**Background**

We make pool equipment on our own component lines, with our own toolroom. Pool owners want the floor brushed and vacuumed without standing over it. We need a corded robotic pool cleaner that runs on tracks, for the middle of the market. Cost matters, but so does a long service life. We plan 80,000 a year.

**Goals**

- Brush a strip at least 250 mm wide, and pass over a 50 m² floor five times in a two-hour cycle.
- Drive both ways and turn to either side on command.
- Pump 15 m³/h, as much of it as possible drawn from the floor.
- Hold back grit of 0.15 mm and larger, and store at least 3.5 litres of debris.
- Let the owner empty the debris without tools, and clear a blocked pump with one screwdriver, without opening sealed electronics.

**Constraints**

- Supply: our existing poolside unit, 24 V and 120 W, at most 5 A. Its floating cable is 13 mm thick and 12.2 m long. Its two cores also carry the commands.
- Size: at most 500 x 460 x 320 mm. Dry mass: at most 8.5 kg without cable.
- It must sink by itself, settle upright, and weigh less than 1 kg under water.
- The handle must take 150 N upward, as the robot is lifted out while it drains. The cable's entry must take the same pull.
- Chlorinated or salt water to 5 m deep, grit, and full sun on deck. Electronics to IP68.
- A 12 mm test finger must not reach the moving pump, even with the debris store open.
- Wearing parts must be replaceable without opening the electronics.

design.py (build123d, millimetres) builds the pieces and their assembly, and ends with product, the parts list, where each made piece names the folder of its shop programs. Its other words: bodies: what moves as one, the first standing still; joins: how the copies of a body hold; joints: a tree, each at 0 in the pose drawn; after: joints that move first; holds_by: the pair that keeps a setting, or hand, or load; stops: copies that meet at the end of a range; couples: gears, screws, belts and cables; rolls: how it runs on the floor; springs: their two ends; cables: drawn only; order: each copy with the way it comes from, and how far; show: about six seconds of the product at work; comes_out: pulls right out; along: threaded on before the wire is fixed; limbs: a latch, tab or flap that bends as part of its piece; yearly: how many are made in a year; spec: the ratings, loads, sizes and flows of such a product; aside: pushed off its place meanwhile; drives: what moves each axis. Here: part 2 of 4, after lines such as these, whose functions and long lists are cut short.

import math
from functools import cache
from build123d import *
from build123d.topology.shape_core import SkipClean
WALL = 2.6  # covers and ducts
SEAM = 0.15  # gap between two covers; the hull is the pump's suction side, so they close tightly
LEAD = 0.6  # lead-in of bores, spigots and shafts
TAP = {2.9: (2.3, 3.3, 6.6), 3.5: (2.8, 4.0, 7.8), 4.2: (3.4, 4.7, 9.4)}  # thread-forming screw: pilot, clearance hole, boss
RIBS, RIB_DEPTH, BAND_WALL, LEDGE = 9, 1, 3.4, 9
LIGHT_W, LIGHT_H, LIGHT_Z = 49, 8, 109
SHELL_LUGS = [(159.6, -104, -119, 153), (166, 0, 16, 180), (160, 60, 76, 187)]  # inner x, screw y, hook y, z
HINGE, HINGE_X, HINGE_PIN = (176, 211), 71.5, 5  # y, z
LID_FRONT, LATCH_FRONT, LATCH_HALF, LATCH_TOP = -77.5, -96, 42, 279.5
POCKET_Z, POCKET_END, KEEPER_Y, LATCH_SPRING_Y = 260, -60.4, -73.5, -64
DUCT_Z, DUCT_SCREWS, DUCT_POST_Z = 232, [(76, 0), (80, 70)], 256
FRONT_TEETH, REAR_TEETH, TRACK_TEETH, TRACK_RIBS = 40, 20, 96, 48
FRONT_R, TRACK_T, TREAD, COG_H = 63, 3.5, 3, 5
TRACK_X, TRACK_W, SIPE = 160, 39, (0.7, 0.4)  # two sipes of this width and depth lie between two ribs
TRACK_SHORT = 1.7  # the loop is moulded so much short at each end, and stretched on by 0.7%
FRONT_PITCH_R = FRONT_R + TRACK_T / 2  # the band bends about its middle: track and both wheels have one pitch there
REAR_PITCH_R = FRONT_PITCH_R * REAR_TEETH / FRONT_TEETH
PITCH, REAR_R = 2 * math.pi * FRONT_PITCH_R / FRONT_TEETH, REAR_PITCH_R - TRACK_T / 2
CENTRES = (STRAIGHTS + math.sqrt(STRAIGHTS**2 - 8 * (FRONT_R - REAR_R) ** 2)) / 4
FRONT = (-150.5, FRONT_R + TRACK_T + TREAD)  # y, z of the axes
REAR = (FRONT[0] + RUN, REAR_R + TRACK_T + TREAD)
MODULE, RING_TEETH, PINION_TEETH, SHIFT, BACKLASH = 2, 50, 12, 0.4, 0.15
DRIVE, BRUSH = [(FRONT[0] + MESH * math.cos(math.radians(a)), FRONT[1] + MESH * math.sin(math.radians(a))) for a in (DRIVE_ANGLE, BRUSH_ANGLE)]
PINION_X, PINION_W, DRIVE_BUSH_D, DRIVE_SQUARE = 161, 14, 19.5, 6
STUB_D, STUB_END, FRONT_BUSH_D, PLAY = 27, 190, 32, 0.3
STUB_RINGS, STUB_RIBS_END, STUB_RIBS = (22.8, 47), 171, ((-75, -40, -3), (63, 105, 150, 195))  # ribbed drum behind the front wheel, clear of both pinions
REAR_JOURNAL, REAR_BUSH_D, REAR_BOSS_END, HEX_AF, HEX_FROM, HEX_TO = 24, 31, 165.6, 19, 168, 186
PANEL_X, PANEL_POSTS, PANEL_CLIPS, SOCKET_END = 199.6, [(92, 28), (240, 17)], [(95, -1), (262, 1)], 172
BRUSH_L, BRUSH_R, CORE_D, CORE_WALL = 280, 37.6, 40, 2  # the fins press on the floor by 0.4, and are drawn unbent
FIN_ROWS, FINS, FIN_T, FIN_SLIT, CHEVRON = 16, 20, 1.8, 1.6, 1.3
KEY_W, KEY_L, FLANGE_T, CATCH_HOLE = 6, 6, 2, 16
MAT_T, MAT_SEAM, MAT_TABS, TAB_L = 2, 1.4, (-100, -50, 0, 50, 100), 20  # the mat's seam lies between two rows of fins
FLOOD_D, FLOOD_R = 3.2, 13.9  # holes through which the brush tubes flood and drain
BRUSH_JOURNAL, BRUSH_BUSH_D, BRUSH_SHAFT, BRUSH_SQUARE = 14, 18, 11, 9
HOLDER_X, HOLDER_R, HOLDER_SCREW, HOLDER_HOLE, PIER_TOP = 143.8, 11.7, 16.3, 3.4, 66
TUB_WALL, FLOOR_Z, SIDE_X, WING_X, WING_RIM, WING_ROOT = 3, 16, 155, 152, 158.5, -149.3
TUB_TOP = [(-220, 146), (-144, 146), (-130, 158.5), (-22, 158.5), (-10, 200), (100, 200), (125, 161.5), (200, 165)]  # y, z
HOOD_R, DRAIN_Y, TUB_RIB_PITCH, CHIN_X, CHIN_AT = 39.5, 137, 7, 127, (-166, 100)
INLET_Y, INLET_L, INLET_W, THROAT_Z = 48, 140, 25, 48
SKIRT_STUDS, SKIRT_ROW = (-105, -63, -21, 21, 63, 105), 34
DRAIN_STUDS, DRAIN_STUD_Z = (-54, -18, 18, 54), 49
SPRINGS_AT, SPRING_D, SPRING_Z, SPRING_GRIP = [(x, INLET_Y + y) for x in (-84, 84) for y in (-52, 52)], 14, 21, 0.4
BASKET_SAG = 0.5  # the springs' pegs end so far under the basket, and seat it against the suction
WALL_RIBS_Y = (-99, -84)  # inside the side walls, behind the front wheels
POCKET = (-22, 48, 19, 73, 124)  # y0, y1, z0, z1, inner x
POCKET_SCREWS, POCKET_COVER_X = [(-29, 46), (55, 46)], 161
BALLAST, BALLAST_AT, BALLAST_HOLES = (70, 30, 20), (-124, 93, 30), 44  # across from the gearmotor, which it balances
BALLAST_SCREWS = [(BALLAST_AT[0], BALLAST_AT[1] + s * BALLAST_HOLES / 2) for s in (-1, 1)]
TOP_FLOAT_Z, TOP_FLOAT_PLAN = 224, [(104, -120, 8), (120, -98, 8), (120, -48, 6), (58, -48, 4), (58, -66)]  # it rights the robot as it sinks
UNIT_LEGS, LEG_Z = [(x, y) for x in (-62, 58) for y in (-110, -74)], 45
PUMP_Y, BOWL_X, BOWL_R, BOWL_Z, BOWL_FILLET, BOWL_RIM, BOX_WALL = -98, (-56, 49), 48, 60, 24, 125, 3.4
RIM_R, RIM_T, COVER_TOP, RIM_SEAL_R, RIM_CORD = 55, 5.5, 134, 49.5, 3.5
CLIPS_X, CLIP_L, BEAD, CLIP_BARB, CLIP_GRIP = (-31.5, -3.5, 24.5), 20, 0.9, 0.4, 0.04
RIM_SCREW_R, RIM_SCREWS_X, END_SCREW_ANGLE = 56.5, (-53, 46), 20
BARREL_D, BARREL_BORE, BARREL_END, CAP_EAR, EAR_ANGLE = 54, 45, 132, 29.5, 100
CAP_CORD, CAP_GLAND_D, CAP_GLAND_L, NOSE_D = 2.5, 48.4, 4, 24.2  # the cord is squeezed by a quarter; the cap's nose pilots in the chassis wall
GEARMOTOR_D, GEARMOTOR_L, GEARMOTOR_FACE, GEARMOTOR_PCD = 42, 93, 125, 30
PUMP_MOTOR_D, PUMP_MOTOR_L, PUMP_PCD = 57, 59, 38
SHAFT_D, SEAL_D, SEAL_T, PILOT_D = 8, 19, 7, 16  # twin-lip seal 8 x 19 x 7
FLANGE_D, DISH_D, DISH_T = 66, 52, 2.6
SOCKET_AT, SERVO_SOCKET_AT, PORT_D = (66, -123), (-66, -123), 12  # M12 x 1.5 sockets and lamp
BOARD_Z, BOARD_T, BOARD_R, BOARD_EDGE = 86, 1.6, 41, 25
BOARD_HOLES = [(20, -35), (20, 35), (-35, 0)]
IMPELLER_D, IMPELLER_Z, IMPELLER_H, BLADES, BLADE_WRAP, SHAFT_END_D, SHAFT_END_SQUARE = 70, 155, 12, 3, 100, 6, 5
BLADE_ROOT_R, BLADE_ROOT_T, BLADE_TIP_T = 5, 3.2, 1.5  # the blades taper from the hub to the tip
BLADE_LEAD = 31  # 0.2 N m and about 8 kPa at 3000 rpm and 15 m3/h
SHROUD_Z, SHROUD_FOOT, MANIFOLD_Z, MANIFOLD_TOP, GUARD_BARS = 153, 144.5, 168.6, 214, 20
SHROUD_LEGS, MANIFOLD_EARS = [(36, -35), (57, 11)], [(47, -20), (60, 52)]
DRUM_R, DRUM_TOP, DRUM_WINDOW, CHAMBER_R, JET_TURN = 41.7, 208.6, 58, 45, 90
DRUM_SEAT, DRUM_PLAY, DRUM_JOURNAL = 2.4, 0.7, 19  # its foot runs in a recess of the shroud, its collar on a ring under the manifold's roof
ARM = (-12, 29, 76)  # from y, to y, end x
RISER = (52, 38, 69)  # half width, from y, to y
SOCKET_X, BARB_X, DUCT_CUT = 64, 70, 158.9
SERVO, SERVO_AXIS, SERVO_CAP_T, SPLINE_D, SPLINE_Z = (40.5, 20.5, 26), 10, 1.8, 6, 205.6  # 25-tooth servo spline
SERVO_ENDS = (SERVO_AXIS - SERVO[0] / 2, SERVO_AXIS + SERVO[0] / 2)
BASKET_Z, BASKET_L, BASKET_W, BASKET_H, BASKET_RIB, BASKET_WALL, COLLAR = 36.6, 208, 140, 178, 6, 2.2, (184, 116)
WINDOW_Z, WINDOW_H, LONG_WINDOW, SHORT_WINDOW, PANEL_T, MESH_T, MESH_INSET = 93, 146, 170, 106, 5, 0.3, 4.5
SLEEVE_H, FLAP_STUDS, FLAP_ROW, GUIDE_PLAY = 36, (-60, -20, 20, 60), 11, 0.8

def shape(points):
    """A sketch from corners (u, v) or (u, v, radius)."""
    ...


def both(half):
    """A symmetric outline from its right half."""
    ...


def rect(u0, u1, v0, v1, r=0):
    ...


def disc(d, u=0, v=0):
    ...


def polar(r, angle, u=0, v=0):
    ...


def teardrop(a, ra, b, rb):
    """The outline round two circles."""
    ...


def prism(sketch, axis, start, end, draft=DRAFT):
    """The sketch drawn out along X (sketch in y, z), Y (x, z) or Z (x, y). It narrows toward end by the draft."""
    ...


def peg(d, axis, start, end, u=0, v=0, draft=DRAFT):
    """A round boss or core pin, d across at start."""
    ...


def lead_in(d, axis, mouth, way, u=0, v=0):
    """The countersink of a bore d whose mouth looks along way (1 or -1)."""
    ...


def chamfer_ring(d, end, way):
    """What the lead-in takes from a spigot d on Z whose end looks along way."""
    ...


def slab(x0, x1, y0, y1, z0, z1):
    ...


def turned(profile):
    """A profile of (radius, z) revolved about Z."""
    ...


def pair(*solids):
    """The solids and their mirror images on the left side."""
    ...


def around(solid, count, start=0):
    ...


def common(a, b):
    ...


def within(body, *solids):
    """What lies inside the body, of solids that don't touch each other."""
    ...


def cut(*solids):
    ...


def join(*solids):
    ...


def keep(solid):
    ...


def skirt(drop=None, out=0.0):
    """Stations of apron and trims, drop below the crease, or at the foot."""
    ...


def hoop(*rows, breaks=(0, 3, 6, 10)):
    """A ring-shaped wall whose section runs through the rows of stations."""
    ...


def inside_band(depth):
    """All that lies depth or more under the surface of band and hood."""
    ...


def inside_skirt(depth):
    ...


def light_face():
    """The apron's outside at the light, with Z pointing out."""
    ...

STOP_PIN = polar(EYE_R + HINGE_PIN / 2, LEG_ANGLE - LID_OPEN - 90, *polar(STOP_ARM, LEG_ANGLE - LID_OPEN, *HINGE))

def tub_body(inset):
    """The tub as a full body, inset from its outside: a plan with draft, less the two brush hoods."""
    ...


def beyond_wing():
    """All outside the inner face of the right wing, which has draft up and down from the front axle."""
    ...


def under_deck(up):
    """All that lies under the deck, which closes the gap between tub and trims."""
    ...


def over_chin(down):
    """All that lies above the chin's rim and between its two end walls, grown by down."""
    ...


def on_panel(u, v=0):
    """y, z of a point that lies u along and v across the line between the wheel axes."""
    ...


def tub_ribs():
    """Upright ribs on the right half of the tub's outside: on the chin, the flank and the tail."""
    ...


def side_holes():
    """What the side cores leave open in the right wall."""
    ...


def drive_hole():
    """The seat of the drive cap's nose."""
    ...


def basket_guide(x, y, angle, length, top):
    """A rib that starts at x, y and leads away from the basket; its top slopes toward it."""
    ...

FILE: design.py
def drain_holes():
    windows = [slab(x - 10, x + 10, DRAIN_Y - 3.6, DRAIN_Y + 2, z, z + 8.5) for x in range(-48, 49, 24) for z in (23, 34)]
    return windows + [peg(4.2, "Y", DRAIN_Y - 3.6, DRAIN_Y + 2, x, DRAIN_STUD_Z, 0) for x in DRAIN_STUDS]


def stub_drum():
    """Two rings and the ribs between them, which carry the stub's moment back to the tub."""
    (inner, outer), high = STUB_RINGS, STUB_RIBS_END - SIDE_X
    arc = lambda r, a, b: Face(Wire([Edge.make_three_point_arc(*(polar(r, t) for t in (a, (a + b) / 2, b))), Edge.make_line(polar(r, b), polar(r - 2.4, b)),
                                     Edge.make_three_point_arc(*(polar(r - 2.4, t) for t in (b, (a + b) / 2, a))), Edge.make_line(polar(r - 2.4, a), polar(r, a))]))
    ring = prism(arc(inner, STUB_RIBS[1][0] - 5, STUB_RIBS[0][-1] + 365), "Z", -0.5, high, 0.5)  # open toward the drive pinion
    ribs = [prism(rect(inner - 1.5, outer - 1, -1.2, 1.2), "Z", -0.5, high, 0.5).rotate(Axis.Z, a) for fan in STUB_RIBS for a in fan]
    return Plane.YZ.offset(SIDE_X) * Pos(FRONT) * ring.fuse(*ribs, *(prism(arc(outer, fan[0] - 2, fan[-1] + 2), "Z", -0.5, high, 0.5) for fan in STUB_RIBS))


def wing():
    """The right side plate with its stub, sockets and bearing seat."""
    ra, rb = FRONT_R - 2, REAR_R - 1.7
    plate = common(prism(teardrop(FRONT, ra, REAR, rb), "X", WING_X - 3, SIDE_X, 0), beyond_wing())
    rim = prism(teardrop(FRONT, ra - 0.1, REAR, rb - 0.1), "X", SIDE_X - 0.2, WING_RIM, 2).cut(prism(teardrop(FRONT, ra - 2.4, REAR, rb - 2.4), "X", WING_RIM + 1, SIDE_X - 1, 2))
    stub = peg(STUB_D, "X", SIDE_X, STUB_END, *FRONT, 0.5).cut(peg(STUB_D - 5.2, "X", STUB_END + 1, SIDE_X - 1, *FRONT, 0.5), Plane.YZ * Pos(FRONT) * chamfer_ring(STUB_D - 0.6, STUB_END, 1))
    post = peg(TAP[4.2][2] + 0.2, "X", SIDE_X, STUB_END, *FRONT, 0.5).fuse(prism(rect(FRONT[0] - 1.3, FRONT[0] + 1.3, FRONT[1] - 12, FRONT[1] + 12), "X", SIDE_X, STUB_END - 6, 0.5))
    grooves_ = prism(rect(FRONT[0] - 16, FRONT[0] + 16, FRONT[1] - 2.4, FRONT[1] + 2.4), "X", STUB_END + 1, SIDE_X + 2, 0.5)
    sockets = [peg(13.2, "X", SIDE_X, SOCKET_END, *on_panel(u, s * v)).cut(peg(8.7, "X", SOCKET_END + 1, SIDE_X - 1, *on_panel(u, s * v))) for u, v in PANEL_POSTS for s in (-1, 1)]
    by, bz = BRUSH
    pier = prism(rect(HOLDER_X - 0.3, WING_X + 1.5, by - 20.4, by + 20.4, 1), "Z", PIER_TOP, bz + HOLDER_R)
    body = plate.fuse(rim, stub_drum(), stub.cut(grooves_), post, *sockets, pier, peg(REAR_BUSH_D + 6, "X", SIDE_X, REAR_BOSS_END, *REAR))
    return body.cut(peg(TAP[4.2][0] + 0.1, "X", STUB_END + 1, SIDE_X, *FRONT, 0.5),
                    peg(REAR_BUSH_D, "X", REAR_BOSS_END + 1, 150, *REAR, 0.5), prism(rect(REAR[0], REAR[0] + 50, REAR[1] - 12.6, REAR[1] + 12.6), "X", REAR_BOSS_END + 1, 150, 0.5),
                    prism(rect(by - HOLDER_R - 0.3, by + HOLDER_R + 0.3, 0, bz + HOLDER_R), "X", 160, WING_X - 0.3, 0),
                    prism(rect(HOLDER_X + 2.4, WING_X + 0.1, by - 18, by + 18), "Z", bz + HOLDER_R - 1, PIER_TOP - WALL, 0.5).cut(*(peg(6.6, "Z", PIER_TOP, bz, HOLDER_X + HOLDER_HOLE, by + s * HOLDER_SCREW, 0.5) for s in (-1, 1))),
                    *(peg(TAP[3.5][0] + 0.1, "Z", bz + HOLDER_R - 1, PIER_TOP - 2.4, HOLDER_X + HOLDER_HOLE, by + s * HOLDER_SCREW, 0.5) for s in (-1, 1)))


def round_inlet(grow):
    return rect(-INLET_L / 2 - grow, INLET_L / 2 + grow, -INLET_W / 2 - grow, INLET_W / 2 + grow, 1.5 + grow)


def floor_holes():
    floor = FLOOR_Z + TUB_WALL
    inlet = prism(Pos(0, INLET_Y) * round_inlet(0.4), "Z", FLOOR_Z - 1, THROAT_Z + 1)
    towers = [s for x, y in UNIT_LEGS for s in (peg(10, "Z", FLOOR_Z - 1, LEG_Z - TUB_WALL, x, y), peg(TAP[4.2][1], "Z", LEG_Z - 4, LEG_Z + 1, x, y, 0))]
    return [inlet, *towers, *(peg(4.2, "Z", FLOOR_Z - 1, floor + 1, x, INLET_Y + s * SKIRT_ROW, 0) for x in SKIRT_STUDS for s in (-1, 1))]


def make_chassis():
    floor, (y0, y1, z0, z1, inner) = FLOOR_Z + TUB_WALL, POCKET
    with BuildPart() as chassis:
        add(tub_body(0))
        # deck and chin shut the gap to trims and apron, so that the pump draws through the inlet
        deck, corner = under_deck(WALL).cut(under_deck(0)), prism(shape(both([(HOLDER_X - 0.8, -200), (HOLDER_X - 0.8, WING_ROOT + 0.8), (200, WING_ROOT + 0.8), (200, -119)])), "Z", 100, 200, 0)
        join(common(common(deck, inside_skirt(WALL + 0.3)), slab(-200, 200, -120, 230, 100, 200)))
        join(common(common(deck, inside_skirt(3.4)), corner))
        face = shape([(WING_ROOT - 1.2, PIER_TOP - 1), (WING_ROOT + 1.5, PIER_TOP - 1), (WING_ROOT + 1.5, TUB_TOP[0][1] + 1), (WING_ROOT - 0.45, TUB_TOP[0][1] + 1)])  # over the pier, the corner's face has its draft upward
        join(*pair(*tub_ribs(), prism(face, "X", HOLDER_X - 0.3, SIDE_X - 0.5, 0)))
        join(common(common(over_chin(WALL), inside_skirt(3.5)), slab(-200, 200, -230, -140, 90, 150)))
        cut(tub_body(TUB_WALL))
        cut(over_chin(0), *pair(slab(HOLDER_X + 1, SIDE_X + 9, WING_ROOT - 5, -138, FRONT[1] + FRONT_R - 0.5, 170).cut(inside_skirt(3.35))))
        cut(prism(shape([*TUB_TOP, (TUB_TOP[-1][0], 240), (TUB_TOP[0][0], 240)]), "X", -200, 200, 0))
        props = prism(rect(LIGHT_W / 3 - 1.3, LIGHT_W / 3 + 1.3, -200, -181), "Z", CHIN_AT[1] - 1, LIGHT_Z + 5)  # they back the light window
        join(*pair(common(props, light_face() * slab(-40, 40, -20, 20, -40, -4.7))))
        # outside of each side wall
        bosses = [peg(TAP[3.5][2], "X", SIDE_X - 1, x, y, z) for x, y, _, z in SHELL_LUGS] + [peg(TAP[3.5][2], "X", SIDE_X - 1, POCKET_COVER_X, y, z) for y, z in POCKET_SCREWS]
        join(*pair(wing(), *bosses))
        join(peg(NOSE_D + 5, "X", SIDE_X - 1, WING_RIM, *DRIVE))
        # inside: float pockets, basket guides, throat, spring seats, towers for the motor unit, hinge forks
        bulge = common(prism(rect(inner - 3.6, 170, y0 - 3.6, y1 + 3.6, 3), "Z", floor - 1, z1 + TUB_WALL, 0.5), slab(0, SIDE_X - 1, -99, 99, 0, 99))
        side, front, rear = BASKET_L / 2 + GUIDE_PLAY, INLET_Y - BASKET_W / 2 - GUIDE_PLAY, INLET_Y + BASKET_W / 2 + GUIDE_PLAY
        guides = [basket_guide(side, y, 0, inner - 1 - side, z1) for y in (y0 + 14, y1 - 6)]
        guides += [*(basket_guide(x, rear, 90, DRAIN_Y - 2 - rear, THROAT_Z + 12) for x in (36, 72)), basket_guide(80, front, -90, 14, THROAT_Z + 12)]
        forks = [prism(shape([(164.6, 150), (HINGE[0] + 6, 157), (HINGE[0] + 5.5, HINGE[1] + 4, 5), (STOP_PIN[0] + 4.5, STOP_PIN[1] + 5.5, 4), (STOP_PIN[0] - 5.5, STOP_PIN[1] + 5.5, 4), (164.6, 163)]), "X", HINGE_X + s, HINGE_X + s * 9, 0) for s in (-1, 1)]
        forks = [common(f, prism(rect(HINGE_X + s * 4.2 - 2.1, HINGE_X + s * 4.2 + 2.1, 150, 200), "Z", 158, 240, 0.5)).cut(under_deck(1)) for f, s in zip(forks, (-1, 1))]
        stays = [common(prism(rect(130, SIDE_X - 1, y - 1.7, y + 1.7), "Z", floor - 1, 135, 0.5), prism(shape([(139, 0), (140, 100), (SIDE_X - 2, 134), (160, 134), (160, 0)]), "Y", y - 3, y + 3, 0)) for y in WALL_RIBS_Y]
        join(*pair(bulge, *guides, *forks, *stays))
        join(prism(Pos(0, INLET_Y) * round_inlet(2.6), "Z", floor - 1, THROAT_Z),
             *(peg(15, "Z", floor - 1, LEG_Z, x, y) for x, y in UNIT_LEGS),
             *(peg(TAP[4.2][2], "Z", floor - 1, BALLAST_AT[2], *at) for at in BALLAST_SCREWS),
             *(s for x, y in SPRINGS_AT for s in (peg(SPRING_D + 3, "Z", floor - 1, SPRING_Z, x, y), peg(SPRING_D - 2 + SPRING_GRIP + 0.05, "Z", SPRING_Z, SPRING_Z + 4, x, y, 0),
                                                      peg(SPRING_D - 2.6, "Z", SPRING_Z + 3, BASKET_Z - WALL - BASKET_SAG, x, y, 2))))
        join(*(common(peg(14, "Z", LEG_Z - 1, LEG_Z + 4, x, y), prism(rect(x + 1, x + 9, y - 9, y + 9), "Z", LEG_Z - 1, LEG_Z + 4)).cut(peg(9.9, "Z", LEG_Z + 5, LEG_Z, x, y)) for x, y in UNIT_LEGS[:2]))  # nests that stop the motor unit's left legs
        cut(*floor_holes(), *drain_holes(), *pair(*side_holes()), drive_hole(), *(peg(7.4, "Z", BASKET_Z, floor, x, y) for x, y in SPRINGS_AT),
            *(peg(TAP[4.2][0] + 0.1, "Z", BALLAST_AT[2] + 1, floor - 1.7, *at, 0.5) for at in BALLAST_SCREWS))
    return chassis.part


def stud(panel):
    """A rubber stud that is pulled through a wall."""
    return turned([(0, -0.5), (2.05, -0.5), (2.05, panel), (3, panel), (3, panel + 0.8), (1.2, panel + 3), (0, panel + 3)])


def make_inlet_skirt():
    half = SKIRT_STUDS[-1] + 8
    with BuildPart() as skirt_:
        with BuildSketch():
            RectangleRounded(2 * half, 2 * SKIRT_ROW + 14, 2)
            RectangleRounded(2 * half - 28, 2 * SKIRT_ROW - 12, 2, mode=Mode.SUBTRACT)
        extrude(amount=-2)
        with BuildSketch(Plane.XY.offset(-2)):  # slit lips
            with GridLocations((2 * half - 4) / 10, 2 * SKIRT_ROW + 10, 10, 2):
                Rectangle((2 * half - 4) / 10 - 1.5, 1.6)
            with GridLocations(2 * half - 24, 1, 2, 1):
                Rectangle(1.6, 2 * SKIRT_ROW + 4)
        extrude(amount=-8)
        with Locations(*[(x, s * SKIRT_ROW) for x in SKIRT_STUDS for s in (-1, 1)]):
            add(stud(TUB_WALL))
    return skirt_.part


def make_drain_flap():
    with BuildPart() as flap:
        with BuildSketch():
            with Locations((0, -12.5)):
                RectangleRounded(132, 35, 3)
        extrude(amount=-1.5)
        with Locations(*[(x, 0) for x in DRAIN_STUDS]):
            add(stud(TUB_WALL + 0.05))
    return flap.part


def make_pocket_cover():
    y0, y1, z0, z1, _ = POCKET
    reach, depth = (POCKET_SCREWS[1][0] - POCKET_SCREWS[0][0]) / 2, POCKET_COVER_X - SIDE_X
    with BuildPart() as cover:
        add(prism(rect(-reach - 7, reach + 7, (z0 - z1) / 2 - 3, (z1 - z0) / 2 + 3, 5), "Z", 0.1 - depth, 2.4, 1))
        cut(prism(rect(-reach - 4.8, reach + 4.8, (z0 - z1) / 2 - 0.8, (z1 - z0) / 2 + 0.8, 3), "Z", -depth, 0, 1))
        with Locations((-reach, 0, 2.4), (reach, 0, 2.4)):
            Hole(TAP[3.5][1] / 2)
    return cover.part


def make_float():
    y0, y1, z0, z1, inner = POCKET
    with BuildPart() as block:
        with BuildSketch():
            RectangleRounded(y1 - y0 - 0.2, z1 - z0 - 0.2, 5)
        extrude(amount=inner + 0.1 - POCKET_COVER_X, taper=1)
    return block.part


def make_top_float():
    """It sits over the servo cap, and the hood keeps it down."""
    (x0, x1), half, top = SERVO_ENDS, SERVO[1] / 2 + 2.4, POCKET_Z - WALL - 0.1
    with BuildPart() as block:
        add(prism(shape(both(TOP_FLOAT_PLAN)), "Z", TOP_FLOAT_Z, top, 1))
        keep(prism(shape(both([(130, TOP_FLOAT_Z - 1), (130, 238), (92, 246), (32, 246), (27, top + 1)])), "Y", -130, -40, 0))
        keep(prism(shape([(-125, TOP_FLOAT_Z - 1), (-125, 232), (-97, top + 1), (-40, top + 1), (-40, TOP_FLOAT_Z - 1)]), "X", -130, 130, 0))
        cut(prism(rect(x0 - 3.7, x1 + 3.7, PUMP_Y - half, PUMP_Y + half, 2), "Z", TOP_FLOAT_Z - 1, MANIFOLD_TOP + SERVO[2] + SERVO_CAP_T, 0.5))
    return block.part


def make_ballast():
    with BuildPart() as bar:
        Box(*BALLAST, align=(Align.CENTER, Align.CENTER, Align.MIN))
        with Locations((-BALLAST_HOLES / 2, 0, BALLAST[2]), (BALLAST_HOLES / 2, 0, BALLAST[2])):
            Hole(2.5)
    return bar.part


def coil(d, wire, length):
    with BuildPart() as spring:
        with BuildSketch():
            Circle(d / 2)
            Circle(d / 2 - wire, mode=Mode.SUBTRACT)
        extrude(amount=length)
    return spring.part


def make_basket_spring():
    """Drawn as fitted: the peg opens its lowest coil, which so grips it."""
    with BuildPart() as spring:
        add(coil(SPRING_D, 1, BASKET_Z - WALL - SPRING_Z))
        cut(peg(SPRING_D - 2 + SPRING_GRIP, "Z", -1, 4, draft=0))
    return spring.part


def make_latch_spring():
    return coil(5.5, 0.6, LATCH_TOP - 7 - POCKET_Z)


# ======================================================================== tracks, wheels and brushes; their own Z points outward
def on_track(s, centres):
    """Place on the inner face of a loop whose ends lie centres apart, s along its pitch line from the top of the front wheel: X points out of the loop."""
    tilt = math.degrees(math.asin((FRONT_R - REAR_R) / centres))
    run, top = centres * math.cos(math.radians(tilt)), 90 - 2 * tilt
    rear, front_arc, rear_arc = (run, REAR_R - FRONT_R), math.radians(270 - top) * FRONT_PITCH_R, math.radians(top + 90) * REAR_PITCH_R
    if s < front_arc:
        angle = top + math.degrees(s / FRONT_PITCH_R)
        at = polar(FRONT_R, angle)
    elif s < front_arc + run:
        angle, at = 270, (s - front_arc, -FRONT_R)
    elif s < front_arc + run + rear_arc:
        angle = 270 + math.degrees((s - front_arc - run) / REAR_PITCH_R)
        at = polar(REAR_R, angle, *rear)
    else:
        angle, at = top, polar(s - front_arc - run - rear_arc, top + 90, *polar(REAR_R, top, *rear))
    return Location((*at, 0), (0, 0, angle))


def make_track():
    """TPE of 90 Shore A at its free length: stretched on, each run pulls with about 23 N. The loop is moulded in the shape in which it runs, not round"""
    half, centres, step = TRACK_W / 2, CENTRES - 2 * TRACK_SHORT, FRONT_R - REAR_R
    rear, pitch = (math.sqrt(centres**2 - step**2), -step), (2 * centres + step**2 / centres + math.pi * (FRONT_PITCH_R + REAR_PITCH_R)) / TRACK_TEETH
    sipe, rib_pitch = slab(TRACK_T - SIPE[1], TRACK_T + 1, -SIPE[0] / 2, SIPE[0] / 2, -half - 1, half + 1), pitch * TRACK_TEETH / TRACK_RIBS
    cog = prism(shape([(1, -3), (1, 3), (-COG_H, 1.5), (-COG_H, -1.5)]), "Z", 0.05 - half, half - 0.05, 0)
    across = shape([(TRACK_T - 1, -4.4), (TRACK_T + TREAD, -1.5), (TRACK_T + TREAD, 1.5), (TRACK_T - 1, 4.4)])
    ends = shape([(0, 0.3 - half), (TRACK_T + 0.4, 0.3 - half), (TRACK_T + TREAD + 1, 7.5 - half), (TRACK_T + TREAD + 1, half - 7.5), (TRACK_T + 0.4, half - 0.3), (0, half - 0.3)])
    rib = common(prism(across, "Z", -half, half, 0), prism(ends, "Y", -5, 5, 0))
    with BuildPart() as track:
        with BuildSketch():
            add(teardrop((0, 0), FRONT_R + TRACK_T, rear, REAR_R + TRACK_T))
            add(teardrop((0, 0), FRONT_R, rear, REAR_R), mode=Mode.SUBTRACT)
        extrude(amount=half, both=True)
        cut(*(sipe.moved(on_track((k + f) * rib_pitch, centres)) for k in range(TRACK_RIBS) for f in (0.11, 0.89)))
        join(*(cog.moved(on_track(k * pitch, centres)) for k in range(TRACK_TEETH)), *(rib.moved(on_track((k + 0.5) * rib_pitch, centres)) for k in range(TRACK_RIBS)))
    return track.part


def gear(teeth, root, tip, backlash):
    """Involute outline, a tooth on X. With negative backlash it is the room inside a ring gear."""
    pitch, alpha = MODULE * teeth / 2, math.radians(20)
    base, involute = pitch * math.cos(alpha), lambda a: math.tan(a) - a
    half = lambda r: math.degrees((MODULE * (math.pi / 2 + 2 * SHIFT * math.tan(alpha)) - backlash) / (2 * pitch) + involute(alpha) - involute(math.acos(min(base / r, 1))))
    start, edges = max(root, base), []
    for k in range(teeth):
        a = 360 * k / teeth
        for side in (-1, 1):
            edges.append(Edge.make_three_point_arc(*(polar(r, a + side * half(r)) for r in (start, 0.55 * start + 0.45 * tip, tip))))
            if root < base:
                edges.append(Edge.make_line(polar(root, a + side * half(base)), polar(base, a + side * half(base))))
        edges += [Edge.make_line(polar(tip, a - half(tip)), polar(tip, a + half(tip))), Edge.make_line(polar(root, a + half(root)), polar(root, a + 360 / teeth - half(root)))]
    return Face(Wire(edges))


def sprocket(teeth, r):
    """Outline of a track wheel, a tooth on X."""
    root, points = r - COG_H - 2.2, []
    for k in range(teeth):
        points += [polar(rr, 360 * k / teeth + math.degrees(w / rr)) for rr, w in ((root, -1.6), (r - 0.06, -1.7), (r - 0.06, 1.7), (root, 1.6))]
    return shape(points)


FRONT_WEB, REAR_WEB = 21, HEX_TO - TRACK_X


def make_front_wheel():
    pitch = MODULE * RING_TEETH / 2
    with BuildPart() as wheel:
        add([prism(sprocket(FRONT_TEETH, FRONT_R), "Z", FRONT_WEB + 1.5, z, 0.5) for z in (0.5, TRACK_W - 0.5)])
        cut(prism(gear(RING_TEETH, pitch - MODULE * (1 - SHIFT) + 0.2, pitch + MODULE * (1.25 + SHIFT), -BACKLASH - 0.2), "Z", 0, FRONT_WEB, 0.5), peg(2 * pitch + 6.4, "Z", TRACK_W, FRONT_WEB + 3))
        with BuildSketch(Plane.XY.offset(FRONT_WEB)):  # four spokes
            Circle(pitch - 4)
            Circle(25, mode=Mode.SUBTRACT)
            Rectangle(2 * pitch, 26, mode=Mode.SUBTRACT)
            Rectangle(26, 2 * pitch, mode=Mode.SUBTRACT)
        extrude(amount=3, mode=Mode.SUBTRACT)
        hub_in, hub_out = SIDE_X + 2.5 + PLAY - TRACK_X, STUB_END - PLAY - TRACK_X
        join(peg(FRONT_BUSH_D + 6.4, "Z", FRONT_WEB + 1.5, hub_in, draft=0.5), peg(FRONT_BUSH_D + 6.4, "Z", FRONT_WEB + 1.5, hub_out, draft=0.5),
             *(r for s in (-1, 1) for r in around(prism(rect(14, pitch + 3.4, s * 9 - 1, s * 9 + 1), "Z", FRONT_WEB + 2, hub_out - 2), 4)))
        cut(peg(FRONT_BUSH_D + PLAY + 0.1, "Z", hub_in - 1, hub_out + 1, draft=0.5), lead_in(FRONT_BUSH_D + PLAY, "Z", hub_in, -1))
    return wheel.part


def make_front_bushing():
    length = STUB_END - SIDE_X
    with BuildPart() as bush:
        add([peg(FRONT_BUSH_D, "Z", 0, length, draft=0.5), peg(FRONT_BUSH_D + 7, "Z", 0, 2.5, draft=0)])
        cut(peg(STUB_D + 0.15, "Z", -1, length + 1, draft=0.5), lead_in(STUB_D, "Z", 0, -1))
        join(*around(prism(rect(STUB_D / 2 - 2, STUB_D / 2 + 1, -1.9, 1.9), "Z", length - 3.4, 12), 2))  # lugs for the stub's grooves
    return bush.part


def make_wheel_disc():
    with BuildPart() as washer:
        Cylinder(21, 3, align=(Align.CENTER, Align.CENTER, Align.MIN))
        fillet(washer.edges().group_by(Axis.Z)[-1], 1.2)
        Hole(TAP[4.2][1] / 2, 4)
        join(*around(prism(rect(STUB_D / 2 - 5, STUB_D / 2 - 0.6, -2.1, 2.1), "Z", 0.5, -3), 2))  # keys
    return washer.part


def hexagon(af):
    return shape([polar(af / math.sqrt(3), 60 * k) for k in range(6)])


def make_rear_wheel():
    hub = HEX_FROM - TRACK_X
    with BuildPart() as wheel:
        add([prism(sprocket(REAR_TEETH, REAR_R), "Z", REAR_WEB + 1.5, z, 0.5) for z in (0.5, TRACK_W - 0.5)])
        bore = 2 * (REAR_R - COG_H - 4.6)
        cut(peg(bore + 0.4, "Z", 0, REAR_WEB, draft=0.5), peg(bore, "Z", TRACK_W, REAR_WEB + 3))
        join(peg(HEX_AF + 8.5, "Z", REAR_WEB + 1, hub))
        cut(prism(hexagon(HEX_AF + 0.2), "Z", hub - 1, REAR_WEB, 0.5), peg(TAP[4.2][1], "Z", REAR_WEB - 1, REAR_WEB + 4, draft=0))
    return wheel.part


def ribbed_bushing(d, tube, flange, bore, length, ribs):
    """Crush ribs grip its seat; the wheel or pinion outside it keeps it in."""
    with BuildPart() as bush:
        add([peg(tube, "Z", 0, -length, draft=0.5), peg(flange, "Z", 0, 2.1, draft=0)])
        join(*(common(r, peg(d + 0.07, "Z", 0, 2 - length, draft=0.5)) for r in around(prism(rect(tube / 2 - 1, d / 2 + 1, -1.2, 1.2), "Z", 0.5, -length), ribs)))
        cut(chamfer_ring(d + 0.1, 2 - length, -1) if tube < d - 3 else chamfer_ring(tube, -length, -1))
        cut(peg(bore, "Z", -length - 1, 3, draft=0.5), lead_in(bore - 0.2, "Z", -length, -1))
    return bush.part


def make_rear_bushing():
    return ribbed_bushing(REAR_BUSH_D, REAR_BUSH_D - 1, REAR_BUSH_D + 5, REAR_JOURNAL + 0.4, REAR_BOSS_END - 146, 12)


def make_drive_bushing():
    """It sits in the drive cap's nose, in line with the gearmotor, and takes the pinion's load."""
    return ribbed_bushing(DRIVE_BUSH_D, SHAFT_D + 4.6, DRIVE_BUSH_D + 2, SHAFT_D + 0.3, 9, 8)

def brush_plug():
    """What all three adapters share: a plug for the brush tube with two keys and two snap fingers, and a flange with four flood holes."""
    r, catch, end = CORE_D / 2 - CORE_WALL, 2.5 - CATCH_HOLE, -5 - CATCH_HOLE
    keys = around(prism(rect(r - 1, CORE_D / 2 - 0.1, -KEY_W / 2 + 0.1, KEY_W / 2 - 0.1), "Z", 0, 0.1 - KEY_L), 2)
    barbs = around(prism(shape([(r - 1, catch), (r + 0.7, catch), (r + 0.7, catch - 1), (r - 0.4, catch - 4.5), (r - 1, catch - 4.5)]), "Y", -1.5, 1.5, 0), 2)
    slits = [prism(rect(-r - 1, r + 1, s * 3.6, s * 6), "Z", end - 1, -1.5) for s in (-1, 1)]
    floods = around(peg(FLOOD_D, "Z", -2, FLANGE_T + 1, FLOOD_R, 0, 0), 4, 45)
    return peg(2 * r - 0.06, "Z", 0, end, draft=0.5).fuse(peg(CORE_D + 7, "Z", 0, FLANGE_T, draft=0), *keys, *barbs).cut(peg(2 * r - 4.4, "Z", end - 1, -0.8, draft=0.6), *slits, *floods)


def make_rear_adapter():
    shoulder, end = HEX_FROM - BRUSH_L / 2, HEX_TO - BRUSH_L / 2
    with BuildPart() as adapter:
        add([brush_plug(), peg(REAR_JOURNAL, "Z", 1, shoulder, draft=0.5), prism(hexagon(HEX_AF), "Z", shoulder, end, 0.5)])
        cut(peg(REAR_JOURNAL - 5.5, "Z", -2, shoulder - 2.6), peg(TAP[4.2][0] + 0.1, "Z", end + 1, end - 16, draft=0.5), *around(peg(3.4, "Z", end + 1, shoulder + 0.4, 6.6, 0, 0.5), 6))
    return adapter.part


def squared(d, across):
    """A round section with four flats."""
    a = math.degrees(math.acos(across / d))
    return Face(Wire([e for t in range(0, 360, 90) for e in (Edge.make_line(polar(d / 2, t - a), polar(d / 2, t + a)), Edge.make_three_point_arc(*(polar(d / 2, t + b) for b in (a, 45, 90 - a))))]))


def front_adapter(driven):
    shoulder = (PINION_X if driven else SIDE_X) - BRUSH_L / 2
    with BuildPart() as adapter:
        add([brush_plug(), peg(BRUSH_JOURNAL, "Z", 1, shoulder, draft=0.5)])
        cut(peg(BRUSH_JOURNAL - 6, "Z", -2, shoulder - 3))
        if driven:
            end = shoulder + PINION_W - 3.2
            join(prism(squared(BRUSH_SHAFT, BRUSH_SQUARE), "Z", shoulder, end, 0.5))
            cut(peg(TAP[3.5][0] + 0.1, "Z", end + 1, shoulder - 0.8, draft=0.5))
    return adapter.part


def make_idle_adapter():
    return front_adapter(False)


def make_driven_adapter():
    return front_adapter(True)


def make_brush_bushing():
    length = SIDE_X - HOLDER_X
    with BuildPart() as bush:
        add([peg(BRUSH_BUSH_D + 0.05, "Z", 0, length, draft=0.5), peg(BRUSH_BUSH_D + 5, "Z", 0, -1.5, draft=0)])
        cut(peg(BRUSH_JOURNAL + PLAY + 0.05, "Z", -2, length + 1, draft=0.5), lead_in(BRUSH_JOURNAL, "Z", -1.5, -1), chamfer_ring(BRUSH_BUSH_D + 0.2, length, 1))
    return bush.part


def holder_holes():
    return [peg(TAP[3.5][1], "Y", HOLDER_R - 5, HOLDER_R + 1, s * HOLDER_SCREW, HOLDER_HOLE, 0) for s in (-1, 1)]


def make_brush_holder():
    length = SIDE_X - HOLDER_X
    with BuildPart() as holder:
        add(prism(shape(both([(HOLDER_R, -HOLDER_R, HOLDER_R - 0.5), (HOLDER_R, HOLDER_R, 6)])), "Z", 0, length, 0.5))
        join(prism(rect(-21, 21, HOLDER_R - 3.44, HOLDER_R + 0.03), "Z", 0, WING_X - HOLDER_X - 0.3, 0.5))  # ears
        cut(peg(BRUSH_BUSH_D + 0.02, "Z", -1, length + 1, draft=0.5), *holder_holes(), *pair(peg(2.2, "Z", length + 1, 1.5, 8.5, 8.5)))
    return holder.part


def pinion(bore, across, screw, cores):
    pitch = MODULE * PINION_TEETH / 2
    with BuildPart() as wheel:
        add(prism(gear(PINION_TEETH, pitch - MODULE * (1.25 - SHIFT), pitch + 2.5, BACKLASH), "Z", 0, PINION_W, 0.5))
        cut(prism(squared(bore + 0.35, across + 0.24), "Z", -1, PINION_W - 3.2, 0.5), peg(screw, "Z", PINION_W - 4, PINION_W + 1, draft=0),
            *around(peg(cores, "Z", PINION_W + 1, 2, pitch - 2.9 - cores / 2, 0, 0.5), 6 if cores > 2.5 else 12))
    return wheel.part


def make_drive_pinion():
    return pinion(SHAFT_D, DRIVE_SQUARE, 4.4, 3.2)


def make_brush_pinion():
    return pinion(BRUSH_SHAFT, BRUSH_SQUARE, TAP[3.5][1], 2.4)


def make_brush_core():
    with BuildPart() as tube:
        Cylinder(CORE_D / 2, BRUSH_L)
        Hole(CORE_D / 2 - CORE_WALL)
        with BuildSketch(Plane.YZ):  # notches for the adapters' keys, holes for their barbs
            with GridLocations(1, BRUSH_L, 1, 2):
                SlotOverall(2 * KEY_L + KEY_W, KEY_W, rotation=90)
            with GridLocations(1, BRUSH_L - 2 * CATCH_HOLE, 1, 2):
                Circle(KEY_W / 2)
        extrude(amount=CORE_D, both=True, mode=Mode.SUBTRACT)
        with BuildSketch(Plane.YZ):  # slots for the mat's tabs
            with Locations(*[(0, z) for z in MAT_TABS]):
                SlotCenterToCenter(TAB_L, KEY_W, rotation=90)
        extrude(amount=CORE_D, mode=Mode.SUBTRACT)
    return tube.part


def mat_tabs(side):
    """The tabs of one edge. Those of both edges share the tube's slots, and their barbs catch under its wall."""
    r, half = CORE_D / 2, KEY_W / 2
    under = r - CORE_WALL - 0.3
    tab = [(r + 1, MAT_SEAM / 2), (r + 1, half), (under, half), (under, half + 0.7), (under - 0.6, half + 0.7), (under - 2.6, half - 1), (under - 2.6, MAT_SEAM / 2)]
    return [prism(shape([(u, side * v) for u, v in tab]), "Z", z - TAB_L / 2, z + TAB_L / 2, 0) for z in MAT_TABS]


def make_brush_skin():
    """A mat that is wrapped round the tube, and changed without taking the brush out. It is moulded in its curl, not flat"""
    step, first = BRUSH_L / FINS, 180 / FIN_ROWS - CHEVRON * FINS / 4
    fin = prism(shape([(CORE_D / 2 + 1, -FIN_T * 0.65), (BRUSH_R, -FIN_T / 2), (BRUSH_R, FIN_T / 2), (CORE_D / 2 + 1, FIN_T * 0.65)]), "Z", FIN_SLIT / 2, step - FIN_SLIT / 2, 0)
    with BuildPart() as skin:
        Cylinder(CORE_D / 2 + MAT_T, BRUSH_L)
        Hole(CORE_D / 2)
        cut(slab(0, CORE_D, -MAT_SEAM / 2, MAT_SEAM / 2, -BRUSH_L, BRUSH_L))
        join(*(f for k in range(FINS) for f in around(fin.moved(Pos(0, 0, k * step - BRUSH_L / 2)), FIN_ROWS, first + CHEVRON * abs(k - (FINS - 1) / 2))), *mat_tabs(1), *mat_tabs(-1))
    return skin.part


def make_side_panel():
    outline = lambda inset: teardrop((0, 0), FRONT_R - 1 - inset, (CENTRES, 0), REAR_R - 1 - inset)
    stack = lambda rows: Solid.make_loft([Plane.XY.offset(z) * outline(inset).outer_wire() for inset, z in rows], ruled=True)
    seat, catch = SOCKET_END - PANEL_X, SIDE_X - TUB_WALL - 0.55 - PANEL_X
    with BuildPart() as panel:
        add(stack([(0, 0), (0.1, 1.8), (0.8, 3), (2.2, 3.7), (6.5, 3.9), (7, 5.2), (14, 5.9), (24, 6.2)]))
        cut(stack([(2.4, -1), (2.6, 1), (6, 1.5), (8, 2.5), (14, 3.2), (24, 3.6)]))
        join(*(prism(shape([(70, s * v0 - 0.8), (295, s * v1 - 0.8), (295, s * v1 + 0.8), (70, s * v0 + 0.8)]), "Z", 4, 0.6) for s, v0, v1 in ((1, 29, 13), (-1, 29, 13))))
        posts = [(u, s * v) for u, v in PANEL_POSTS for s in (-1, 1)]
        join(*(p for u, v in posts for p in (peg(11, "Z", 4, seat, u, v), peg(8.3, "Z", seat, seat - 7, u, v))))
        cut(*(peg(5.6, "Z", seat - 8, 2.5, u, v, 0.5) for u, v in posts))
        for u, way in PANEL_CLIPS:
            side = [(-2, 4), (2.6, 4), (2.5, -1), (1.6, -1), (1.1, catch), (2, catch), (2, catch - 0.8), (0, catch - 4), (-1.1, catch - 4)]
            join(common(prism(shape([(u + way * a, z) for a, z in side]), "Y", -6, 6, 0), prism(rect(u - 9, u + 9, -5.5, 5.5), "Z", 4.5, catch - 5, 0.5)))
    return panel.part


# ======================================================================== motor unit
# Six screws shut the cover face to face against the seal's 700 N; each clip between them holds about 40 N, at 6 MPa.
RIM_SCREWS = [*(polar(RIM_SCREW_R, angle, x, PUMP_Y) for x, angle in zip(BOWL_X, (180 - END_SCREW_ANGLE, END_SCREW_ANGLE))), *((x, PUMP_Y + s * RIM_SCREW_R) for x in RIM_SCREWS_X for s in (-1, 1))]


def stadium(r):
    return teardrop((BOWL_X[0], PUMP_Y), r, (BOWL_X[1], PUMP_Y), r)


def bowl(inset):
    body = prism(stadium(BOWL_R - inset), "Z", BOWL_RIM + (inset > 0), BOWL_Z + inset)
    return body.fillet(BOWL_FILLET - inset, body.edges().group_by(Axis.Z)[0])


def clip_beads(face, way):
    """Beads for the clips' barbs, each between two end stops."""
    ridge = lambda x0, x1, s, high: prism(rect(x0, x1, PUMP_Y + s * (RIM_R - 2), PUMP_Y + s * (RIM_R - 0.15)), "Z", face - way, face + way * high, 0)
    return [r for x in CLIPS_X for s in (-1, 1) for r in (ridge(x - CLIP_L / 2 - 1, x + CLIP_L / 2 + 1, s, BEAD), *(ridge(x + e * (CLIP_L / 2 + 0.15), x + e * (CLIP_L / 2 + 2), s, 2.6) for e in (-1, 1)))]


def barrel_bores():
    y, z = DRIVE
    return [peg(BARREL_BORE, "X", BARREL_END + 1, BOWL_X[1] + 2, y, z, 0.5), peg(CAP_GLAND_D, "X", BARREL_END + 1, BARREL_END - CAP_GLAND_L, y, z, 0), peg(CAP_GLAND_D + 1.6, "X", BARREL_END + 1, BARREL_END - 2, y, z, 20),
            *(peg(TAP[3.5][0] + 0.1, "X", BARREL_END + 1, BARREL_END - 13, *polar(s * CAP_EAR, EAR_ANGLE, y, z), 0.6) for s in (-1, 1))]


def lamp_hole():
    return peg(PORT_D + 0.3, "Y", PUMP_Y - BOWL_R - 1, PUMP_Y - BOWL_R + 4.2, 0, LIGHT_Z, 0)


def make_motor_housing():
    (y, z), under = DRIVE, BOWL_RIM - RIM_T
    flange = Solid.make_loft([Plane.XY.offset(h) * stadium(r).outer_wire() for r, h in ((BOWL_R - 1, under - 0.15), (RIM_R - 0.1, under), (RIM_R, BOWL_RIM))], ruled=True)
    ears = [prism(teardrop(polar(s * (CAP_EAR - 7), EAR_ANGLE, y, z), 4.2, polar(s * CAP_EAR, EAR_ANGLE, y, z), 4), "X", BARREL_END - 13, BARREL_END, 0.6) for s in (-1, 1)]
    backs = prism(shape([(BARREL_END - 11, z - 40), (BARREL_END - 12.5, z), (BARREL_END - 11, z + 40), (150, z + 40), (150, z - 40)]), "Y", y - 20, y + 20, 0)
    with BuildPart() as housing:
        add(bowl(0))
        join(flange, peg(BARREL_D, "X", BOWL_X[1] + 3, BARREL_END, y, z, 0.5), *clip_beads(under, -1))
        join(*within(backs, *ears))
        join(*(peg(TAP[4.2][2] + 0.6, "Z", BOWL_Z + 2.6, LEG_Z, *at) for at in UNIT_LEGS), *(peg(TAP[3.5][2] + 0.4, "Z", BOWL_RIM, BOWL_RIM - 12.4, *at) for at in RIM_SCREWS))
        cut(*(peg(TAP[3.5][0] + 0.2, "Z", BOWL_RIM + 1, BOWL_RIM - 10.4, *at, 0.5) for at in RIM_SCREWS))
        cut(bowl(BOX_WALL), *barrel_bores(), lamp_hole())
        cut(prism(stadium(RIM_SEAL_R + 2.2), "Z", BOWL_RIM + 1, BOWL_RIM - 2.7, 0).cut(prism(stadium(RIM_SEAL_R - 2.2), "Z", BOWL_RIM + 2, under, 0)))  # O-ring groove
        posts = [(BOWL_X[0] + u, PUMP_Y + v) for u, v in BOARD_HOLES]
        join(*within(bowl(1.5), *(peg(6.4, "Z", BOWL_Z, BOARD_Z, *at, 0.55) for at in posts)))
        join(*(prism(rect(BOWL_X[0] - 6, BOWL_X[0] + 14, PUMP_Y + s * 14.8, PUMP_Y + s * 16.8), "Z", BOWL_Z + 2, BOWL_Z + 10) for s in (-1, 1)))  # ribs that grip the desiccant
        cut(*(peg(TAP[2.9][0], "Z", BOARD_Z + 1, BOARD_Z - 9, *at, 0) for at in posts), *(peg(TAP[4.2][0] + 0.1, "Z", LEG_Z - 1, BOWL_Z, *at, 0.5) for at in UNIT_LEGS))
    return housing.part


def cover_ports():
    return [peg(d, "Z", COVER_TOP - BOX_WALL - 1, COVER_TOP + 1, *at, 0.5) for d, at in ((DISH_D + 0.5, (0, PUMP_Y)), (PORT_D + 0.3, SOCKET_AT), (PORT_D + 0.3, SERVO_SOCKET_AT))]


def make_motor_cover():
    with BuildPart() as cover:
        add(prism(stadium(RIM_R), "Z", BOWL_RIM, BOWL_RIM + BOX_WALL))
        join(prism(stadium(BOWL_R - 1.8), "Z", BOWL_RIM + 1, COVER_TOP, 3), prism(stadium(BOWL_R - BOX_WALL - 0.3), "Z", BOWL_RIM + 1, BOWL_RIM - 3, 3), *clip_beads(BOWL_RIM + BOX_WALL, 1))
        join(*pair(*(peg(TAP[3.5][2], "Z", COVER_TOP - 1, SHROUD_FOOT, x, PUMP_Y + y) for x, y in SHROUD_LEGS)))
        join(*(peg(TAP[3.5][2] + 1.6, "Z", BOWL_RIM, BOWL_RIM + BOX_WALL, *at) for at in RIM_SCREWS))
        cut(prism(stadium(BOWL_R - BOX_WALL - 2.2), "Z", BOWL_RIM - 4, COVER_TOP - BOX_WALL), *cover_ports(), *(peg(TAP[3.5][1], "Z", BOWL_RIM + BOX_WALL + 1, BOWL_RIM - 1, *at, 0.5) for at in RIM_SCREWS))
        cut(*pair(*(peg(TAP[3.5][0], "Z", SHROUD_FOOT + 1, COVER_TOP - 0.6, x, PUMP_Y + y, 0) for x, y in SHROUD_LEGS)))
    return cover.part


def make_rim_clip():
    """Drawn free, tighter than the beads. One jaw is hooked on, and a thumb presses the other over its bead."""
    grip = (RIM_T + BOX_WALL) / 2 + BEAD - CLIP_GRIP
    jaw = [(0.6, grip, 0.7), (-2.1, grip), (-2.1, grip - CLIP_BARB), (-2.6, grip - CLIP_BARB), (-4.8, grip + 0.3), (-4.8, grip + 2.2), (3.1, grip + 2.2, 2.5)]
    with BuildPart() as clip:
        add([prism(shape([*jaw, *[(u, -v, *r) for u, v, *r in reversed(jaw)]]), "Z", 0, s * CLIP_L / 2, 0.5) for s in (-1, 1)])
    return clip.part


def cap_holes():
    return [peg(PILOT_D + 0.16, "Z", BOX_WALL + 1, -1, draft=0.6), *around(peg(3.3, "Z", -1, BOX_WALL + 1, GEARMOTOR_PCD / 2, 0, 0), 4, 45), *around(peg(TAP[3.5][1], "Z", 6, 11, CAP_EAR, 0, 0), 2)]


def make_drive_cap():
    deep, spigot, nose = BARREL_END - GEARMOTOR_FACE, BARREL_BORE - PLAY - 0.05, WING_RIM - GEARMOTOR_FACE
    with BuildPart() as cap:
        with BuildSketch(Plane.XY.offset(deep)):
            Circle(BARREL_D / 2 - 0.7)
            SlotCenterToCenter(2 * CAP_EAR, 8.4)
        extrude(amount=3)
        join(peg(spigot, "Z", deep + 1, 0, draft=0.5))
        cut(peg(spigot - 2 * WALL, "Z", deep + 4, BOX_WALL))
        join(peg(NOSE_D, "Z", BOX_WALL - 1, nose, draft=0.55))  # seal and bushing sit in its one bore
        cut(peg(DRIVE_BUSH_D + 0.01, "Z", nose + 1, BOX_WALL, draft=0.55), *cap_holes())
        cut(lead_in(DRIVE_BUSH_D - 0.4, "Z", nose, 1), chamfer_ring(NOSE_D - 0.5, nose, 1), chamfer_ring(spigot, 0, -1))
    return cap.part


def pump_flange(stock=0.0):
    """A stainless dish that carries motor and seal, and gives their heat to the water. Pilot bore and seal seat have stock, and are bored together."""
    r, top, boss, pilot, seat = DISH_D / 2, BOX_WALL + 3.4, DISH_T + SEAL_T + LEAD, PILOT_D / 2 + 0.03 - stock, SEAL_D / 2 - stock
    with BuildPart() as flange:
        with BuildSketch(Plane.XZ):
            Polygon((pilot, 0), (r - 0.2, 0), (r, BOX_WALL), (r + 1.6, BOX_WALL), (r + 1.7, BOX_WALL + 1.9), (r + 4.9, BOX_WALL + 1.9), (r + 5, BOX_WALL), (FLANGE_D / 2, BOX_WALL),
                    (FLANGE_D / 2, top), (r - 1.8, top), (r - 2.1, DISH_T), (SEAL_D / 2 + 2, DISH_T), (SEAL_D / 2 + 1.8, boss), (SEAL_D / 2 + 0.4, boss), (seat + stock / 5, boss - LEAD - 1.2 * stock),
                    (seat, DISH_T), (pilot, DISH_T), align=None)
        revolve(axis=Axis.Z)
        cut(*around(peg(4.5, "Z", -1, DISH_T + 0.5, PUMP_PCD / 2, 0, 0), 4, 45))
    return flange.part


def make_pump_flange():
    return pump_flange()


def make_board():
    with BuildPart() as board:
        with BuildSketch():
            Circle(BOARD_R)
            split(bisect_by=Plane.YZ, keep=Keep.BOTTOM)
            Rectangle(BOARD_EDGE, 2 * BOARD_R, align=(Align.MIN, Align.CENTER))
            with Locations(*BOARD_HOLES):
                Circle(1.6, mode=Mode.SUBTRACT)
        extrude(amount=BOARD_T)
    return board.part


# ======================================================================== pump and jets; their origin is on the floor, under the pump
def blade(section, start, end):
    """A helical band between two angles. Its section is a sketch in radius and height above the blade's middle."""
    level = lambda a: IMPELLER_H / 2 + BLADE_LEAD * (a - BLADE_WRAP / 2) / 360
    return Solid.make_loft([(Pos(Z=level(a)) * (Plane.XZ * section)).outer_wire().rotate(Axis.Z, -a) for a in (start + (end - start) * k / 8 for k in range(9))])


def make_impeller():
    seat, tip = IMPELLER_H - 3.4, IMPELLER_D / 2
    section = shape([(BLADE_ROOT_R, -BLADE_ROOT_T / 2), (tip, -BLADE_TIP_T / 2), (tip, BLADE_TIP_T / 2), (BLADE_ROOT_R, BLADE_ROOT_T / 2)])
    with BuildPart() as impeller:
        add([peg(13, "Z", IMPELLER_H / 2, z, draft=0.5) for z in (0, IMPELLER_H)])
        join(*around(blade(section, 0, BLADE_WRAP), BLADES))
        cut(prism(squared(SHAFT_END_D + 0.35, SHAFT_END_SQUARE + 0.35), "Z", -0.5, seat, 0.5), peg(3.3, "Z", seat - 1, IMPELLER_H + 1, draft=0))
    return impeller.part


def jet_plan(inset, end=SOCKET_X - 0.4):
    """Chamber, arms and the way to the rear."""
    y0, y1, _ = ARM
    half, _, rear = RISER
    return [disc(2 * (CHAMBER_R - inset)), rect(-end - inset, end + inset, y0 + inset, y1 - inset), rect(inset - half, half - inset, y1 - WALL + inset, rear - inset)]


def ear_plates():
    return [teardrop((x - 12, y + 6 * (y < 0)), 7, (x, y), 5) for x, y in MANIFOLD_EARS]


def shroud_holes():
    return pair(*(peg(TAP[3.5][1], "Z", SHROUD_FOOT - 1, SHROUD_FOOT + WALL + 1, x, y, 0) for x, y in SHROUD_LEGS))


def make_shroud():
    r, under = IMPELLER_D / 2 + 1, MANIFOLD_Z - WALL
    (x, y), middle = SHROUD_LEGS[0], (ARM[0] + ARM[1]) / 2
    with BuildPart() as shroud:
        add([prism(s, "Z", under, MANIFOLD_Z, 0) for s in jet_plan(0, ARM[2])])
        join(*pair(*(prism(s, "Z", under, MANIFOLD_Z, 0) for s in [*ear_plates(), teardrop((x * 0.7, y * 0.7), 10, (x, y), 7)])))
        join(peg(2 * r + 7.4, "Z", under + 1, SHROUD_Z), *pair(*(peg(13, "Z", under + 1, SHROUD_FOOT, *at) for at in SHROUD_LEGS), *(peg(TAP[3.5][2], "Z", under + 1, under - 10, *at) for at in MANIFOLD_EARS)))
        join(peg(2 * DRUM_R + 5, "Z", under + 1, under - DRUM_SEAT))
        cut(peg(2 * DRUM_R + DRUM_PLAY, "Z", MANIFOLD_Z + 1, MANIFOLD_Z - DRUM_SEAT, draft=0), lead_in(2 * DRUM_R + PLAY, "Z", MANIFOLD_Z, 1))  # the diverter's lower bearing
        cut(turned([(0, SHROUD_Z - 1), (r + 3.2, SHROUD_Z - 1), (r + 0.2, SHROUD_Z + 3, 5), (r, MANIFOLD_Z + 1), (0, MANIFOLD_Z + 1)]))  # bell mouth and throat
        join(*around(prism(rect(r + 2.6, r + 6, -1.1, 1.1), "Z", under - 1, COVER_TOP + 4, 0.55), GUARD_BARS))  # finger guard
        cheeks = [prism(rect(SOCKET_X, ARM[2], y0, y0 + WALL), "Z", MANIFOLD_Z, MANIFOLD_TOP, 0.5) for y0 in (ARM[0], ARM[1] - WALL)]
        barb = prism(shape([(BARB_X - 1.5, under + 1), (BARB_X - 1.5, under - 0.9), (BARB_X, under - 0.9), (BARB_X + 4, under + 1)]), "Y", middle - 4, middle + 4, 0)
        join(*pair(*cheeks, barb))  # they carry the side ducts, so that the manifold lifts out between them
        cut(*shroud_holes(), *pair(*(peg(8.2, "Z", MANIFOLD_Z + 1, SHROUD_FOOT + WALL, *at) for at in SHROUD_LEGS), *(peg(TAP[3.5][0] + 0.1, "Z", MANIFOLD_Z + 1, under - 8.5, *at, 0.6) for at in MANIFOLD_EARS)))
    return shroud.part


def manifold_holes():
    slots = [slab(x + s * 0.5, x + s * 3.6, -5.2, 5.2, MANIFOLD_TOP - WALL - 1, MANIFOLD_TOP + 1) for x, s in zip(SERVO_ENDS, (-1, 1))]
    return [*slots, peg(13.1, "Z", DRUM_TOP - 1, MANIFOLD_TOP + 1, draft=0), *pair(*(peg(TAP[3.5][1], "Z", MANIFOLD_Z - 1, MANIFOLD_Z + WALL + 1, *at, 0) for at in MANIFOLD_EARS))]


def riser_bore():
    half, y0, y1 = RISER
    bars = [prism(s, "Z", DUCT_Z + 2, DUCT_Z - 6) for s in (rect(-1.1, 1.1, y0, y1), rect(-half, half, (y0 + y1) / 2 - 1.1, (y0 + y1) / 2 + 1.1))]  # finger guard
    return prism(rect(WALL + 0.2 - half, half - WALL - 0.2, y0 + WALL, y1 - WALL - 0.2), "Z", MANIFOLD_TOP - 6, DUCT_Z + 1).cut(*bars)


def make_manifold():
    half, y0, y1 = RISER
    with BuildPart() as manifold:
        add([prism(s, "Z", MANIFOLD_Z, MANIFOLD_TOP, 0.5) for s in jet_plan(0)])
        join(prism(rect(0.4 - half, half - 0.4, y0, y1 - 0.4), "Z", MANIFOLD_TOP - 1, DUCT_Z - SEAM), *pair(*(prism(s, "Z", MANIFOLD_Z, MANIFOLD_Z + WALL, 0) for s in ear_plates())))
        cut(*(prism(s, "Z", MANIFOLD_Z - 1, MANIFOLD_TOP - WALL, 0.5) for s in jet_plan(WALL)))
        join(peg(DRUM_JOURNAL, "Z", MANIFOLD_TOP - 1, DRUM_TOP + 0.3, draft=0))  # the diverter's upper bearing
        cut(riser_bore(), *manifold_holes())
    return manifold.part


def spline(d):
    return shape([polar(d / 2 - 0.3 * (k % 2), 360 * k / 50) for k in range(50)])


def drum_window():
    return prism(rect(-DRUM_WINDOW / 2, DRUM_WINDOW / 2, 20, 50), "Z", MANIFOLD_Z - DRUM_SEAT - 0.4, DRUM_TOP - 2.2)


def make_diverter():
    low, top, collar_top = MANIFOLD_Z - DRUM_SEAT + 0.4, DRUM_TOP, MANIFOLD_TOP - WALL - PLAY
    with BuildPart() as drum:
        add(peg(2 * DRUM_R, "Z", low, MANIFOLD_TOP - WALL - 0.6, draft=0.5))
        cut(peg(2 * DRUM_R - 4.4, "Z", MANIFOLD_TOP, top))  # a rim that runs close under the manifold's roof
        cut(peg(2 * DRUM_R - 4.4, "Z", low - 1, top - 2.2, draft=0.5), drum_window())
        join(peg(11, "Z", top - 1, SPLINE_Z - 2.4), peg(DRUM_JOURNAL + 4.6, "Z", top - 1, collar_top, draft=0))  # hub; collar, with end play under the roof
        cut(peg(DRUM_JOURNAL + 0.2, "Z", top, MANIFOLD_TOP, draft=0), lead_in(DRUM_JOURNAL - 0.2, "Z", collar_top, 1))
        cut(prism(spline(SPLINE_D + 0.06), "Z", MANIFOLD_TOP, SPLINE_Z, 0), peg(3.3, "Z", SPLINE_Z - 3, SPLINE_Z + 1, draft=0))
    return drum.part


def servo_cap_rooms():
    """The hollow, the slits beside the tabs and the notch for the lead."""
    (x0, x1), half = SERVO_ENDS, SERVO[1] / 2 + 0.35
    return [prism(rect(x0 - 1.6, x1 + 1.6, -half, half), "Z", 0, SERVO[2], 0.5), *(prism(rect(x0 - 6, x1 + 6, s * 5, s * 7), "Z", 0, 15) for s in (-1, 1)), prism(rect(x0 - 0.5, x0 + 5, -half - 4, -half + 1), "Z", 0, 8)]


def make_servo_cap():
    (x0, x1), half, high, t = SERVO_ENDS, SERVO[1] / 2 + 0.1, SERVO[2], SERVO_CAP_T
    with BuildPart() as cap:
        add(prism(rect(x0 - 1.6 - t, x1 + 1.6 + t, -half - t - 0.25, half + t + 0.25, 2), "Z", 0, high + t, 0.5))
        for x, s in zip(SERVO_ENDS, (-1, 1)):
            tab = [(1.6, 1), (3.35, 1), (3.35, -WALL), (4.2, -WALL), (4.2, -WALL - 0.5), (2.6, -WALL - 2.4), (1.7, -WALL - 2.4)]
            join(prism(shape([(x + s * a, z) for a, z in tab]), "Y", -5, 5, 0))
        cut(*servo_cap_rooms())
    return cap.part


def duct_room(wall):
    """The way through the right duct, grown by wall."""
    y0, y1, low, top = PUMP_Y + ARM[0] - 0.15 - wall, PUMP_Y + ARM[1] + 0.15 + wall, MANIFOLD_Z - WALL - 0.15 - wall, MANIFOLD_TOP + 0.15 + wall
    sections = [(SOCKET_X - (wall < WALL), 0, 0, 0, 0, 0), (ARM[2], 0.13, 0.13, 0.13, 0.13, 0.13), (182, 2, 48, 2, 2, 13)]
    return Solid.make_loft([Plane.YZ.offset(x) * shape([(y0 - a, low - c), (y1 + b, low - c), (y1 + b, top + e), (y0 - a, top + d)]).outer_wire() for x, a, b, c, d, e in sections], ruled=True)


def barb_window():
    middle = PUMP_Y + (ARM[0] + ARM[1]) / 2
    return slab(BARB_X - 1.6, BARB_X + 4, middle - 4.4, middle + 4.4, MANIFOLD_Z - WALL + 0.5, MANIFOLD_Z - WALL - 4)


@cache
def inside_flank(gap):
    """All that lies gap inside the shell's band and, below it, the trims."""
    return inside_band(BAND_WALL + gap).fuse(hoop(skirt(1.5, -WALL - gap), skirt(45, -WALL - gap), skirt(45, -22), skirt(1.5, -12), breaks=(0, 10)))


@cache
def right_duct():
    with BuildPart() as duct:
        add(duct_room(WALL))
        keep(inside_flank(0.3))
        cut(duct_room(0), barb_window(), slab(DUCT_CUT, 200, -140, SHELL_LUGS[0][1] + 8.1, 150, 240))  # way, window, room for the shell's lug
    return duct.part


def make_right_duct():
    return right_duct()


def make_left_duct():
    with BuildPart() as duct:
        add(mirror(right_duct(), Plane.YZ, mode=Mode.PRIVATE), clean=False)
    return duct.part


# ======================================================================== basket
WALL_X, WALL_Y = BASKET_L / 2 - BASKET_RIB, BASKET_W / 2 - BASKET_RIB
WINDOWS = [("Y", WALL_Y, LONG_WINDOW), ("X", WALL_X, SHORT_WINDOW)]
COLLAR_TOP, LUG_X = DUCT_Z - BASKET_Z, WALL_X - 4.5
